We need a cooking pot for our camping range, for one or two people boiling noodles or soup on a small gas stove. They cook in it, drain the noodles without packing a separate colander, and stow it in the rucksack. It should hold at least a litre up to the lid. Packed, with the lid on, it has to go into our existing stuff sack, which takes 180 mm across and 110 mm high. I'd like it under 400 g empty with the lid, because hikers read that number first.

The stoves it goes on have three arms that carry a pot on a circle of 90 to 110 mm, and the pot mustn't tip off when it's empty. People will lift it brim-full with one bare hand straight from the flame, so it must feel steady and not swing about in the grip. I want whatever they hold to take three times the full weight without a lasting bend. They should be able to lift the lid with bare fingers too. A litre of noodle water should drain in under a minute, with the other hand free to help. Expect tomato sauce left in overnight and the inside scrubbed with sand. The range colour is olive outside, with an orange accent somewhere.

We're planning on 100,000 a year. We're a cookware press shop, so hard tools are fine at that volume, but we have no furnace to anneal between draws. Final assembly is by hand at a bench, with simple fixtures.

# The design

**What the pot has to carry**

A litre to the lid means more than that to the brim, and the brim is what the hand feels. With the sizes below, the pot holds about 1.27 litres to the rim. That is 12.5 N of water plus 4 N of pot, and I take 18 N. Three times that is a proof load of 54 N. It hangs on the pot's axis while the hand is out to one side, so the grip has to resist tipping as well as weight.

Sand and tomato sauce settle the material. Aluminium 1 mm thick would save about 110 g on the pot, but it would need a coating inside, and sand takes coatings off. I choose bare 304 stainless and accept a tight mass.

**A grip that packs round the wall**

A fixed handle is out: 90 mm of grip beyond a 160 mm rim makes 250 mm, against 180 mm. A bail over the top packs well but hangs in the steam, and it needs a second hold to pour. A single folding loop on one side needs a latch to stop it swinging.

Two loops solve this without a latch. They hinge 23° to each side of the front, 58 mm apart. Each is bowed, seen from above, to a radius of 70 mm. Swung out, the bows meet back to back near mid-length, and the hand squeezes them together. Two hinges and one meeting point make a triangle, so the pot cannot swing sideways. Folded through 161°, each bow lies round the 146 mm wall and reaches 79.1 mm from the axis, just inside the rim's 80 mm. A straight leg of the same 98.6 mm reach, lying tangent to the wall, would end 124 mm from the axis.

Each loop is 3 mm spring-temper 301 stainless wire with its legs 27 mm apart. At proof load it takes 27 N at 69 mm, or 1,860 N·mm, which the legs carry as 69 N of push and pull. The bow stands 20 mm off its chord, so bending is about 69 × 20 = 1,380 N·mm. On a section modulus of 2.65 mm³ that is 520 MPa. With the corners and the vertical load added, I estimate 810 MPa in a normal fist, against a yield of about 1,300 MPa. One loop carrying everything would double that and yield.

The wire is bent on a CNC former, with inside radii of one wire diameter. Once fitted, the loop is the same upside down, so one piece serves both sides. A silicone tube, 2.5 mm bore, stretches over the wire to 4.8 mm outside. It leaves 22 mm bare next to the hot wall and is good for 200 °C.

**Hinges without holes in the wall**

The hinges sit below the water line, so rivets would put leak paths and food traps inside the pot. Instead, a hat-shaped strap of 1 mm 304, 20 mm high, is spot welded on. It forms an upright channel with the wall, and the loop's two hooked ends enter it from above and below as the hinge pin. The channel leaves 0.2 mm round the wire.

The bends in the wire bear on the strap's ends, so the loop cannot slide. Each hook reaches 8 mm into the channel, and the pot's collar stops the upper one before it gets out, whether the handle is open or folded. The legs are formed 7° further in than they sit. I estimate that this pinches the strap with 13 N, which keeps the hooks home and brakes the hinge.

The straps come from a progressive die and a multi-slide. Their flanges are tilted 5° to lie on the round wall. Each flange has two 3 mm welds 12 mm apart, so the upper pair on a bracket sees 1,860 / 12 = 155 N, or 77 N a weld. The pot's sheet is 0.6 mm to take that pull.

**The pot and its seat**

The pot is drawn from a blank of about 270 mm over a 144.8 mm punch. That ratio is about 1.9, under the 2 that I allow for one draw without annealing. The base corner has a 10 mm radius for the same reason, which leaves a flat of 126 mm.

A second hit forms a seat and a collar that flares 20° to lead the lid in. The rim is curled over so that no raw edge shows. The 148 mm lid has 1.6 mm of play each way, so it drops in easily. Pushed fully aside, though, its far edge lies at a radius of 72.4 mm, which is exactly the wall's inside: it would fall in. I therefore roll a 2.5 mm ledge in under the seat, and 2.5 mm of overlap remains. The seat slopes 5° so that drips run back.

**Draining through the lid**

Holes in the pot's own wall would cap the fill at their own height and let the boil spill down the outside. Holes in the lid cost no volume. There are 27 of 2.8 mm, in three arcs of nine, 166 mm² in all. They cover 63° of the lid, so the cook turns them to the pouring side. Water leaves by the lower ones while air enters by the upper ones, and steam escapes the same way during cooking. With two thirds of them running under 20 mm of water, flow is about 0.6 × 0.63 m/s × 111 mm² = 42 ml/s, or 24 s for a litre.

I leave out a lid lock. The other hand is free, and a finger on the knob does the job without clips to line up and pack.

The lid is 0.4 mm 304, drawn, pierced after drawing, and rolled under at its edge. In 0.5 mm it would weigh 87 g and take the whole pot just over 400 g before paint. The thinner sheet saves 87 × 0.1 / 0.5 = 17 g. The lid has no brackets to carry, so it can spare the metal, though it will dent more easily. A dish in the middle sinks the knob by more than 6 mm, and the knob still stands nearly 10 mm clear of the lid's crest.

The knob is turned beech with orange lacquer, since metal there would burn fingers. Wood holds a machine thread badly, so it gets a bought screw-in M4 insert. An M4 screw comes up from below through a penny washer. A 1 mm silicone gasket on each face of the lid keeps steam out of the knob's hole and stays squeezed as the wood moves.

**Putting it together**

The brackets are welded on in a fixture, then the pot is painted olive outside, with its base and the top of its rim left bare. The lid is painted on top only. Tubes go on the loops. Each loop, pointing straight out where the collar leaves room, is spread by hand with about 20 N and hooked into its bracket. The insert goes into the knob, and one screw joins knob, gaskets and lid.

**Check against the brief**

- **Litre to the lid:** met, 1.14 litres.
- **Packed size:** met, 160 mm across and 95.6 mm high to the top of the knob, against 180 and 110 mm.
- **Under 400 g:** met only at nominal sheet thickness. Pot 260 g, lid 70 g, wires 29 g and the rest about 26 g come to about 385 g before paint. Some 600 cm² of paint, 0.04 mm thick, adds about 4 g. Sheet only 3% over its nominal thickness would use up the 11 g that remain, so the sheet must be ordered to a closer upper limit than that, and a painted sample must be weighed before release.
- **Stove arms:** met. The 126 mm flat covers the 110 mm circle.
- **Tipping when empty:** met. On the 90 mm circle, with the lid off and both handles out, the pot's 260 g acts 22.5 mm inside the line between two arms and holds down with 5,850 g·mm, against about 3,600 from handles and brackets.
- **Steady in the hand:** met sideways by the triangle. Up and down, the channel's play lets the end of the handle sag about 2 mm (0.4 / 20 × 98.6). The wire's own spring adds to that under load and has to be worked out, then the pot tried brim-full.
- **Three times full weight:** missed if only one loop is held, at 2 × 810 = 1,620 MPa against 1,300. With both, to be tested. A fist leaves margin. The weak case is a finger under the upper leg with the lower leg pressed down, where I expect the skin of one corner to just reach yield. Both cases call for thicker wire, and a channel to suit, before release: 3.5 mm would bring the single loop to about 1,020 MPa, but adds some 10 g of the 11 that remain.
- **Bare hands on grip and knob:** to be tested on a stove. The handles must be swung out for cooking, because folded sleeves touch the hot wall. Nothing on the pot says so yet; a mark or a leaflet must.
- **Draining in a minute:** to be tested; 24 s by the sum above.
- **Sauce and sand:** met by bare stainless inside.
- **Colours:** met, olive paint and an orange knob. The paint's grade is still to be chosen, to stand the flame's heat on the wall.
- **No annealing, bench assembly:** the draw is to be tested, since 1.9 is close to the 2 that I allow; trial pots must come through to the curled rim without a split. Bench assembly is met on paper.

design.py (build123d, millimetres) builds the pieces and their assembly, and ends with product, the parts list, where each made piece names the folder of its shop programs. Its other words: bodies: what moves as one, the first standing still; joins: how the copies of a body hold; joints: a tree, each at 0 in the pose drawn; after: joints that move first; holds_by: the pair that keeps a setting, or hand, or load; loose: taken away before the rest moves; flexible: thin and springy; stops: copies that meet at the end of a range; order: each copy with the way it comes from, and how far; show: about six seconds of the product at work; along: threaded on before the wire is fixed; carries: the load of its use; yearly: how many are made in a year; spec: the ratings, loads, sizes and flows of such a product.

FILE: design.py
"""Camping pot with a strainer lid and two folding wire handles."""

from math import acos, asin, atan2, cos, degrees, radians, sin, sqrt, tan

from build123d import *


STEEL = "stainless steel 304"
SPRING_WIRE = "stainless spring steel 301"
WOOD = "beech"
RUBBER = "silicone"

# Pot
POT_T = 0.6  # carries the brackets' welds
RIM_D = 160
RIM_R = 1.25  # outside of the curl
RIM_CURL = 300  # degrees; tucks the cut edge against the collar
POT_D = 146
POT_H = 78
BASE_R = 10
FLARE = 20  # the collar opens upward and leads the lid in
SEAT_Z = 71  # where the lid's seat meets the collar
SEAT_SLOPE = 5  # drains into the pot
SEAT_BLEND_R = 1.2
LEDGE, LEDGE_H = 2.5, 2  # rolled in under the collar, it widens the seat so that the lid cannot dip past it
POT_R = POT_D / 2
MOUTH = Vector(RIM_D / 2 - RIM_R, POT_H - RIM_R) - Vector(RIM_R, 0).rotate(Axis.Z, -FLARE)
COLLAR_R = MOUTH.X - (MOUTH.Y - SEAT_Z) * tan(radians(FLARE))

# Lid, with heights from the underside of its bead
LID_T = 0.4  # 0.5 would take the whole pot past 400 g
LID_D = 148  # over the bead, kept small for 1.6 of play in the collar and 4 of overlap on the seat
BEAD_R = 1.1
BEAD_CURL = 315  # degrees; rolled under, so that the top drains and the cut edge is hidden
SKIRT_D = 145
SKIRT_FOOT_R = 1
SHOULDER_R = 4
CROWN_R = 400
CROWN_Z = 17  # top of the sphere that the dish is sunk into
CREST_R = 6
DISH_D = 75
DISH_FLOOR_D = 33
DISH_FLOOR_Z = 8.5
DISH_BLEND_R = 25
SCREW_HOLE_D = 4.5  # ISO 273 clearance for M4
HOLE_D = 2.8
HOLE_ARCS = (52, 59.5, 67)
HOLES_PER_ARC = 9
HOLE_SPAN = 63
LID_TURN = 182  # where the strainer points as the lid lies
LID_BEAD_X = LID_D / 2 - BEAD_R  # from the axis to the bead's centre
SKIRT_FLARE = degrees(acos((SKIRT_D / 2 + SKIRT_FOOT_R - LID_BEAD_X) / (SKIRT_FOOT_R + BEAD_R)))

# Knob
KNOB_D = 33
KNOB_FOOT_D = 25
KNOB_H = 15.5
KNOB_SIDE_R = 60
KNOB_EDGE_R = 1
PILOT_D = 6.5  # the insert's outer thread cuts 0.75 a side into this hole
PILOT_DEPTH = 12

# Parts under the knob
SCREW_D, SCREW_L, HEAD_D, HEAD_H = 4, 10, 8, 3.1
WASHER_BORE, WASHER_D, WASHER_T = 4.3, 15, 1.2
INSERT_D, INSERT_L, INSERT_PITCH, INSERT_SLOT = 8, 10, 2.5, 1.2  # DIN 7965 M4
INSERT_SUNK = 1  # the insert stops short of the foot, so that the screw clamps the wood
GASKET_T = 1  # one on each face of the lid: they keep steam and water from the knob's hole
GASKET_FITTED = 0.85 * GASKET_T  # squeezed by about 400 N, which stays on as the wood moves

# Handles
WIRE_D = 3
LOOP_H = 27  # between the legs' centres; the hooks' bends bear on both ends of the bracket
CORNER_R = 4.5
BOW_R = 70
BOW = 82  # degrees
HOOK_L = 7  # straight end inside the bracket; open or folded, the collar stops the upper hook before it is out
PINCH = 7  # degrees that each leg is bent further in than it sits: 13 N hold the hooks home and brake the hinge
TOE_IN = 3.5  # degrees that each hook is bent past square, so that it lies straight once the loop is spread
CROSS = 3  # degrees that one leg is bowed more and the other less, so that the free ends pass each other
TUBE_BORE, TUBE_D = 2.5, 4.5  # the sleeve before it is stretched over the wire
BARE = 18  # degrees of the bow that the sleeve leaves bare
SLEEVE_D = round(sqrt(WIRE_D**2 + TUBE_D**2 - TUBE_BORE**2), 1)
CORNER_Z = LOOP_H / 2 - CORNER_R
BOW_CENTRE = Vector(CORNER_R, -BOW_R).rotate(Axis.Z, BOW / 2)

# Brackets
BRACKET_T = 1
BRACKET_H = 20
BRACKET_CORNER_R = 2
FLANGE_W = 6  # the flange behind the channel is the same
FLANGE_TILT = 5  # lays the flanges on the round wall
HEEL_R = 2 * BRACKET_T  # outside of the bend between flange and channel
CHANNEL_R = WIRE_D / 2 + 0.2  # play for forming and welding
HINGE_Z = 48.5
HINGE_ANGLE = 23  # to each side of +x; the far bracket mirrors the near one
HINGE_R = POT_R + CHANNEL_R
# The channel is round right down to its heels, so that the hooks have much the same play all through the swing.
HEEL = degrees(acos((POT_R + HEEL_R - HINGE_R * cos(radians(FLANGE_TILT))) / (CHANNEL_R + HEEL_R)))


def sheet_section(line, thickness):
    """Half the section of a round shell that has the line as its upper face."""
    with BuildSketch() as half:
        with BuildLine():
            across = PolarLine(line @ 0, thickness, -90)
        sweep(across, line)
    return half.sketch


def on_seat(radius):
    return Vector(radius, SEAT_Z - (COLLAR_R - radius) * tan(radians(SEAT_SLOPE)))


def pot_line():
    """The pot's inside, from the axis over base, wall, ledge, seat and collar to the end of the curl."""
    wall = POT_R - POT_T
    throat = on_seat(wall - LEDGE)
    ledge = throat + (LEDGE, -LEDGE - LEDGE_H), throat - (0, LEDGE_H), throat
    with BuildLine() as line:
        shell = FilletPolyline((0, POT_T), (wall, POT_T), *ledge, on_seat(COLLAR_R), MOUTH,
                               radius=[BASE_R - POT_T] + 4 * [SEAT_BLEND_R])
        JernArc(MOUTH, shell % 1, RIM_R, -RIM_CURL)
    return line.wire()


def make_pot(inside=pot_line()):
    half = sheet_section(inside, POT_T)
    with BuildPart() as pot:
        with BuildSketch(Plane.XZ):
            add(half)
        revolve(axis=Axis.Z)
    return pot.part


def on_crown(radius):
    return radius, CROWN_Z - CROWN_R + sqrt(CROWN_R**2 - radius**2)


def lid_line(curl=BEAD_CURL):
    """The lid's top, from the axis over dish, crown and skirt to the end of the bead."""
    floor, crest, shoulder = (DISH_FLOOR_D / 2, DISH_FLOOR_Z), on_crown(DISH_D / 2), on_crown(SKIRT_D / 2)
    foot = SKIRT_D / 2, BEAD_R + (SKIRT_FOOT_R + BEAD_R) * sin(radians(SKIRT_FLARE))
    with BuildLine() as line:
        Polyline((0, DISH_FLOOR_Z), floor, crest)
        RadiusArc(crest, shoulder, CROWN_R)
        Line(shoulder, foot)
        for corner, radius in (floor, DISH_BLEND_R), (crest, CREST_R), (shoulder, SHOULDER_R):
            fillet(line.vertices().sort_by_distance(corner)[0], radius)
        flare = JernArc(foot, (0, -1), SKIRT_FOOT_R, SKIRT_FLARE)
        JernArc(flare @ 1, flare % 1, BEAD_R, -curl)
    return line.wire()


def hole_arc(radius):
    return PolarLocations(radius, HOLES_PER_ARC, -HOLE_SPAN / 2, HOLE_SPAN, endpoint=True)


def make_lid(top=lid_line()):
    half = sheet_section(top, LID_T)
    with BuildPart() as lid:
        with BuildSketch(Plane.XZ):
            add(half)
        revolve(axis=Axis.Z)
        Hole(SCREW_HOLE_D / 2)
        for radius in HOLE_ARCS:
            with hole_arc(radius):
                Hole(HOLE_D / 2)
    return lid.part


def knob_section():
    foot, top = (KNOB_FOOT_D / 2, 0), (KNOB_D / 2, KNOB_H)
    with BuildSketch() as half:
        with BuildLine():
            Polyline(foot, (0, 0), (0, KNOB_H), top)
            RadiusArc(top, foot, KNOB_SIDE_R)
        make_face()
        fillet(half.vertices().sort_by(Axis.X)[-2:], KNOB_EDGE_R)
    return half.sketch


def make_knob():
    half = knob_section()
    with BuildPart() as knob:
        with BuildSketch(Plane.XZ):
            add(half)
        revolve(axis=Axis.Z)
        with Locations(Rot(180, 0, 0)):
            Hole(PILOT_D / 2, PILOT_DEPTH)
    return knob.part


def on_bow(angle, beyond=0, z=LOOP_H / 2):
    """A handle's point, so many degrees along the bow and then so far along its tangent."""
    return BOW_CENTRE + Vector(beyond, BOW_R, z).rotate(Axis.Z, BOW / 2 - angle)


def loop_line(start=0, hooks=False):
    """A handle's centre line, from that angle on one leg round to the same on the other. It hinges about z."""
    with BuildLine() as line:
        if hooks:
            hook = Line((0, 0, CORNER_Z - HOOK_L), (0, 0, CORNER_Z))
            TangentArc(hook @ 1, on_bow(0), tangent=hook % 1)
        leg = ThreePointArc(on_bow(start), on_bow(BOW / 2), on_bow(BOW))
        corner = TangentArc(leg @ 1, on_bow(BOW, CORNER_R, CORNER_Z), tangent=leg % 1)
        mirror(about=Plane.XY)
        Line(corner @ 1, on_bow(BOW, CORNER_R, -CORNER_Z))
    return line.wire()


def make_handle():
    path = loop_line(hooks=True)
    with BuildPart() as handle:
        with BuildSketch(Plane(path @ 0, z_dir=path % 0)):
            Circle(WIRE_D / 2)
        sweep(path=path)
    return handle.part


def make_sleeve():
    """Stock tube, drawn as it lies on the wire."""
    path = loop_line(BARE)
    with BuildPart() as sleeve:
        with BuildSketch(Plane(path @ 0, z_dir=path % 0)):
            Circle(SLEEVE_D / 2)
            Circle(WIRE_D / 2, mode=Mode.SUBTRACT)
        sweep(path=path)
    return sleeve.part


def make_bracket():
    """A hat section round the hinge, which is the z axis; the pot lies toward -x."""
    with BuildPart() as bracket:
        with BuildSketch():
            with BuildLine():
                channel = CenterArc((0, 0), CHANNEL_R, 0, HEEL + FLANGE_TILT)
                heel = JernArc(channel @ 1, channel % 1, HEEL_R, -HEEL)
                PolarLine(heel @ 1, FLANGE_W, direction=heel % 1)
                offset(amount=BRACKET_T, side=Side.RIGHT)
            make_face()
        extrude(amount=BRACKET_H / 2, both=True)
        flange_end = bracket.faces().sort_by(Axis.Y)[-1]
        fillet(flange_end.edges().sort_by(SortBy.LENGTH)[:2], BRACKET_CORNER_R)
        mirror(about=Plane.XZ)
    return bracket.part


def make_insert():
    """Threaded inside and outside from end to end, and driven by its slot."""
    with BuildPart() as insert:
        with BuildSketch():
            Circle(INSERT_D / 2)
        extrude(amount=INSERT_L)
        Hole(SCREW_D / 2)
        with BuildSketch():
            Rectangle(INSERT_D, INSERT_SLOT)
        extrude(amount=INSERT_SLOT, mode=Mode.SUBTRACT)
    return insert.part


def make_gasket():
    with BuildPart() as gasket:
        with BuildSketch():
            Circle(WASHER_D / 2)
        extrude(amount=GASKET_T / 2, both=True)
        Hole(SCREW_D / 2)
    return gasket.part


def make_washer():
    with BuildPart() as washer:
        with BuildSketch():
            Circle(WASHER_D / 2)
        extrude(amount=WASHER_T)
        Hole(WASHER_BORE / 2)
    return washer.part


def make_screw():
    with BuildPart() as screw:
        with BuildSketch():
            Circle(HEAD_D / 2)
        extrude(amount=HEAD_H)
        fillet(screw.edges().sort_by(Axis.Z)[-1], HEAD_H / 2)
        with BuildSketch(Plane.XY.offset(HEAD_H)):
            for turn in 0, 90:
                Rectangle(SCREW_D, SCREW_D / 4, rotation=turn)
        extrude(amount=-SCREW_D / 2, mode=Mode.SUBTRACT)
        with BuildSketch():
            Circle(SCREW_D / 2)
        extrude(amount=-SCREW_L)
    return screw.part


def off_radial(arm, distance):
    """The angle from straight out at which a point, so far from the hinge, lies at that distance from the pot's axis."""
    return degrees(acos((distance**2 - HINGE_R**2 - arm**2) / (2 * HINGE_R * arm)))


# Open, the sleeves meet on the plane y = 0; folded, each end bar lies against the wall.
# With the other one folded, a handle swings on past the middle until its wire meets the wall.
NEAR, FAR = [Vector(HINGE_R, 0, HINGE_Z).rotate(Axis.Z, side * HINGE_ANGLE) for side in (-1, 1)]
TO_CENTRE = degrees(atan2(BOW_CENTRE.Y, BOW_CENTRE.X))
OPEN = degrees(asin((FAR.Y - BOW_R - SLEEVE_D / 2) / BOW_CENTRE.length)) - TO_CENTRE
SWING = round(OPEN + HINGE_ANGLE + off_radial(on_bow(BOW, CORNER_R).X, POT_R + SLEEVE_D / 2), 1)
PAST = round(OPEN + HINGE_ANGLE + TO_CENTRE - off_radial(BOW_CENTRE.length, POT_R + BOW_R + WIRE_D / 2), 1)
GRIP = NEAR + BOW_CENTRE.rotate(Axis.Z, OPEN) + (0, BOW_R, -LOOP_H / 2)
SLEEVE_END = NEAR + on_bow(BARE).rotate(Axis.Z, OPEN)

# The lid's bead lies on the slope of the seat.
LID_Z = on_seat(LID_BEAD_X).Y + BEAD_R / cos(radians(SEAT_SLOPE)) - BEAD_R
KNOB_Z = LID_Z + DISH_FLOOR_Z + GASKET_FITTED
WASHER_Z = KNOB_Z - 2 * GASKET_FITTED - LID_T - WASHER_T

if __name__ == "__main__":
    bracket, handle, sleeve, gasket = make_bracket(), make_handle(), make_sleeve(), make_gasket()
    assembly = Compound(children=[
        Location() * make_pot(),  # Pot-1
        Location(NEAR, (0, 0, -HINGE_ANGLE)) * bracket,  # Bracket-1
        Location(FAR, (0, 0, HINGE_ANGLE)) * bracket,  # Bracket-2
        Location(NEAR, (0, 0, OPEN)) * handle,  # Handle-1
        Location(FAR, (180, 0, OPEN)) * handle,  # Handle-2
        Location(NEAR, (0, 0, OPEN)) * sleeve,  # Sleeve-1
        Location(FAR, (180, 0, OPEN)) * sleeve,  # Sleeve-2
        Location((0, 0, LID_Z), (0, 0, LID_TURN)) * make_lid(),  # Lid-1
        Location((0, 0, KNOB_Z)) * make_knob(),  # Knob-1
        Location((0, 0, KNOB_Z + INSERT_SUNK)) * make_insert(),  # Insert-1
        Location((0, 0, KNOB_Z - GASKET_FITTED / 2)) * gasket,  # Gasket-1
        Location((0, 0, WASHER_Z + WASHER_T + GASKET_FITTED / 2)) * gasket,  # Gasket-2
        Location((0, 0, WASHER_Z)) * make_washer(),  # Washer-1
        Location((0, 0, WASHER_Z), (180, 0, 0)) * make_screw(),  # Screw-1
    ])

OLIVE, BRIGHT = "#6f7350 paint", "stainless steel"
UP, DOWN = [0, 0, 1], [0, 0, -1]
LIFT = 50
product = {
    "name": "Camping pot with strainer lid",
    "yearly": 100000,
    "pieces": {
        # The top of the rim, the base and the lid's underside are bare too
        "Pot": {"folder": "pot", "material": STEEL, "finish": OLIVE, "inside": BRIGHT},
        "Lid": {"folder": "lid", "material": STEEL, "finish": OLIVE},
        "Bracket": {"folder": "bracket", "material": STEEL, "finish": OLIVE},
        "Handle": {"folder": "handle", "material": SPRING_WIRE, "finish": BRIGHT, "flexible": True},
        "Knob": {"folder": "knob", "material": WOOD, "finish": "#d0641e paint"},  # tinted lacquer
        "Gasket": {"folder": "gasket", "material": RUBBER, "finish": "black rubber"},
        "Sleeve": {"bought": f"silicone tube {TUBE_BORE} x {TUBE_D}, 200 C, {loop_line(BARE).length:.0f} long as fitted",
                   "material": RUBBER, "finish": "black rubber"},
        "Insert": {"bought": "screw-in insert for wood DIN 7965 M4x10", "material": STEEL, "finish": BRIGHT,
                   "threads": [{"male": male, "d": d, "pitch": pitch, "from": [0, 0, 0], "to": [0, 0, INSERT_L]}
                               for male, d, pitch in ((False, SCREW_D, 0.7), (True, INSERT_D, -INSERT_PITCH))]},
        "Washer": {"bought": f"penny washer {WASHER_BORE} x {WASHER_D} x {WASHER_T}", "material": STEEL, "finish": BRIGHT},
        "Screw": {"bought": "ISO7045 M4x10", "material": STEEL, "finish": BRIGHT},
    },
    "bodies": {
        "pot": ["Pot-1", "Bracket-1", "Bracket-2"],
        "near handle": ["Handle-1", "Sleeve-1"],
        "far handle": ["Handle-2", "Sleeve-2"],
        "lid": ["Lid-1", "Knob-1", "Insert-1", "Gasket-1", "Gasket-2", "Washer-1", "Screw-1"],
    },
    "joins": [
        ["Bracket-1", "Pot-1", "weld"],  # two spot welds of 3 mm in each flange, 12 apart
        ["Bracket-2", "Pot-1", "weld"],
        ["Sleeve-1", "Handle-1", "press"],  # stretched over the wire
        ["Sleeve-2", "Handle-2", "press"],
    ],
    "joints": [
        # Both open, the sleeves stop each other at 0; only the travel past that needs the other one folded
        {"name": "fold near", "type": "hinge", "on": "pot", "moves": "near handle", "at": NEAR, "axis": DOWN,
         "range": [PAST, SWING], "after": {"fold far": SWING}, "holds_by": ["Handle-1", "Bracket-1"]},
        {"name": "fold far", "type": "hinge", "on": "pot", "moves": "far handle", "at": FAR, "axis": UP,
         "range": [PAST, SWING], "after": {"fold near": SWING}, "holds_by": ["Handle-2", "Bracket-2"]},
        {"name": "lift", "type": "turn-slide", "on": "pot", "moves": "lid", "at": [0, 0, LID_Z], "axis": UP,
         "range": [0, LIFT], "loose": True},
    ],
    "stops": [
        {"joint": "fold near", "at": PAST, "between": ["Handle-1", "Pot-1"]},
        {"joint": "fold far", "at": PAST, "between": ["Handle-2", "Pot-1"]},
        {"joint": "fold near", "at": SWING, "between": ["Sleeve-1", "Pot-1"]},
        {"joint": "fold far", "at": SWING, "between": ["Sleeve-2", "Pot-1"]},
        {"joint": "lift.slide", "at": 0, "between": ["Lid-1", "Pot-1"]},
    ],
    "order": [
        {"put": ["Pot-1"]},
        {"put": ["Bracket-1", "Bracket-2"], "from": [1, 0, 0], "travel": 30},
        # The welded pot is painted before the handles go on.
        # Each loop points straight out and is spread with 20 N; its hooks enter the channel from above and below
        {"group": "near handle", "steps": [{"put": ["Handle-1"]}, {"put": ["Sleeve-1"], "along": "Handle-1"}]},
        {"put": ["@near handle"], "from": [1, -1, 0], "travel": 40},
        {"group": "far handle", "steps": [{"put": ["Handle-2"]}, {"put": ["Sleeve-2"], "along": "Handle-2"}]},
        {"put": ["@far handle"], "from": [1, 1, 0], "travel": 40},
        # The screw centres both gaskets before the knob is screwed down on them.
        {"group": "knob", "steps": [{"put": ["Knob-1"]}, {"put": ["Insert-1"], "from": DOWN, "travel": 20}]},
        {"group": "lid", "steps": [{"put": ["Lid-1"]},
                                   *[{"put": [copy], "from": DOWN, "travel": 20}
                                     for copy in ("Gasket-2", "Washer-1", "Screw-1")],
                                   *[{"put": [copy], "from": UP, "travel": 20} for copy in ("Gasket-1", "@knob")]]},
        {"put": ["@lid"], "from": UP, "travel": 30},
    ],
    "show": [
        {"move": {"lift.slide": LIFT}, "seconds": 1.2},
        {"move": {"lift.slide": 0}, "seconds": 1.2},
        {"move": {"fold near": SWING, "fold far": SWING}, "seconds": 2.4},
        {"move": {"fold near": 0, "fold far": 0}, "seconds": 1.4},
    ],
    "carries": [{"on": ["Pot-1"], "newtons": 14}],
    "spec": {
        "size": [None, RIM_D, None],
        "grams": 400,
        # Three times the full weight of 18 N, shared by the two handles: under the grips, or on a finger hooked in a loop
        "loads": [{"on": f"Handle-{n}", "newtons": 27, "way": UP, "at": at}
                  for n, at in ((1, GRIP), (2, GRIP + (0, SLEEVE_D, 0)), (1, SLEEVE_END))],
        "flows": [{"of": "water", "bar": 0, "in": [0, 0, POT_H / 2], "bore": 2.5,
                   "out": Vector(HOLE_ARCS[1], 0, LID_Z + on_crown(HOLE_ARCS[1])[1] - LID_T).rotate(Axis.Z, LID_TURN)}],
    },
}
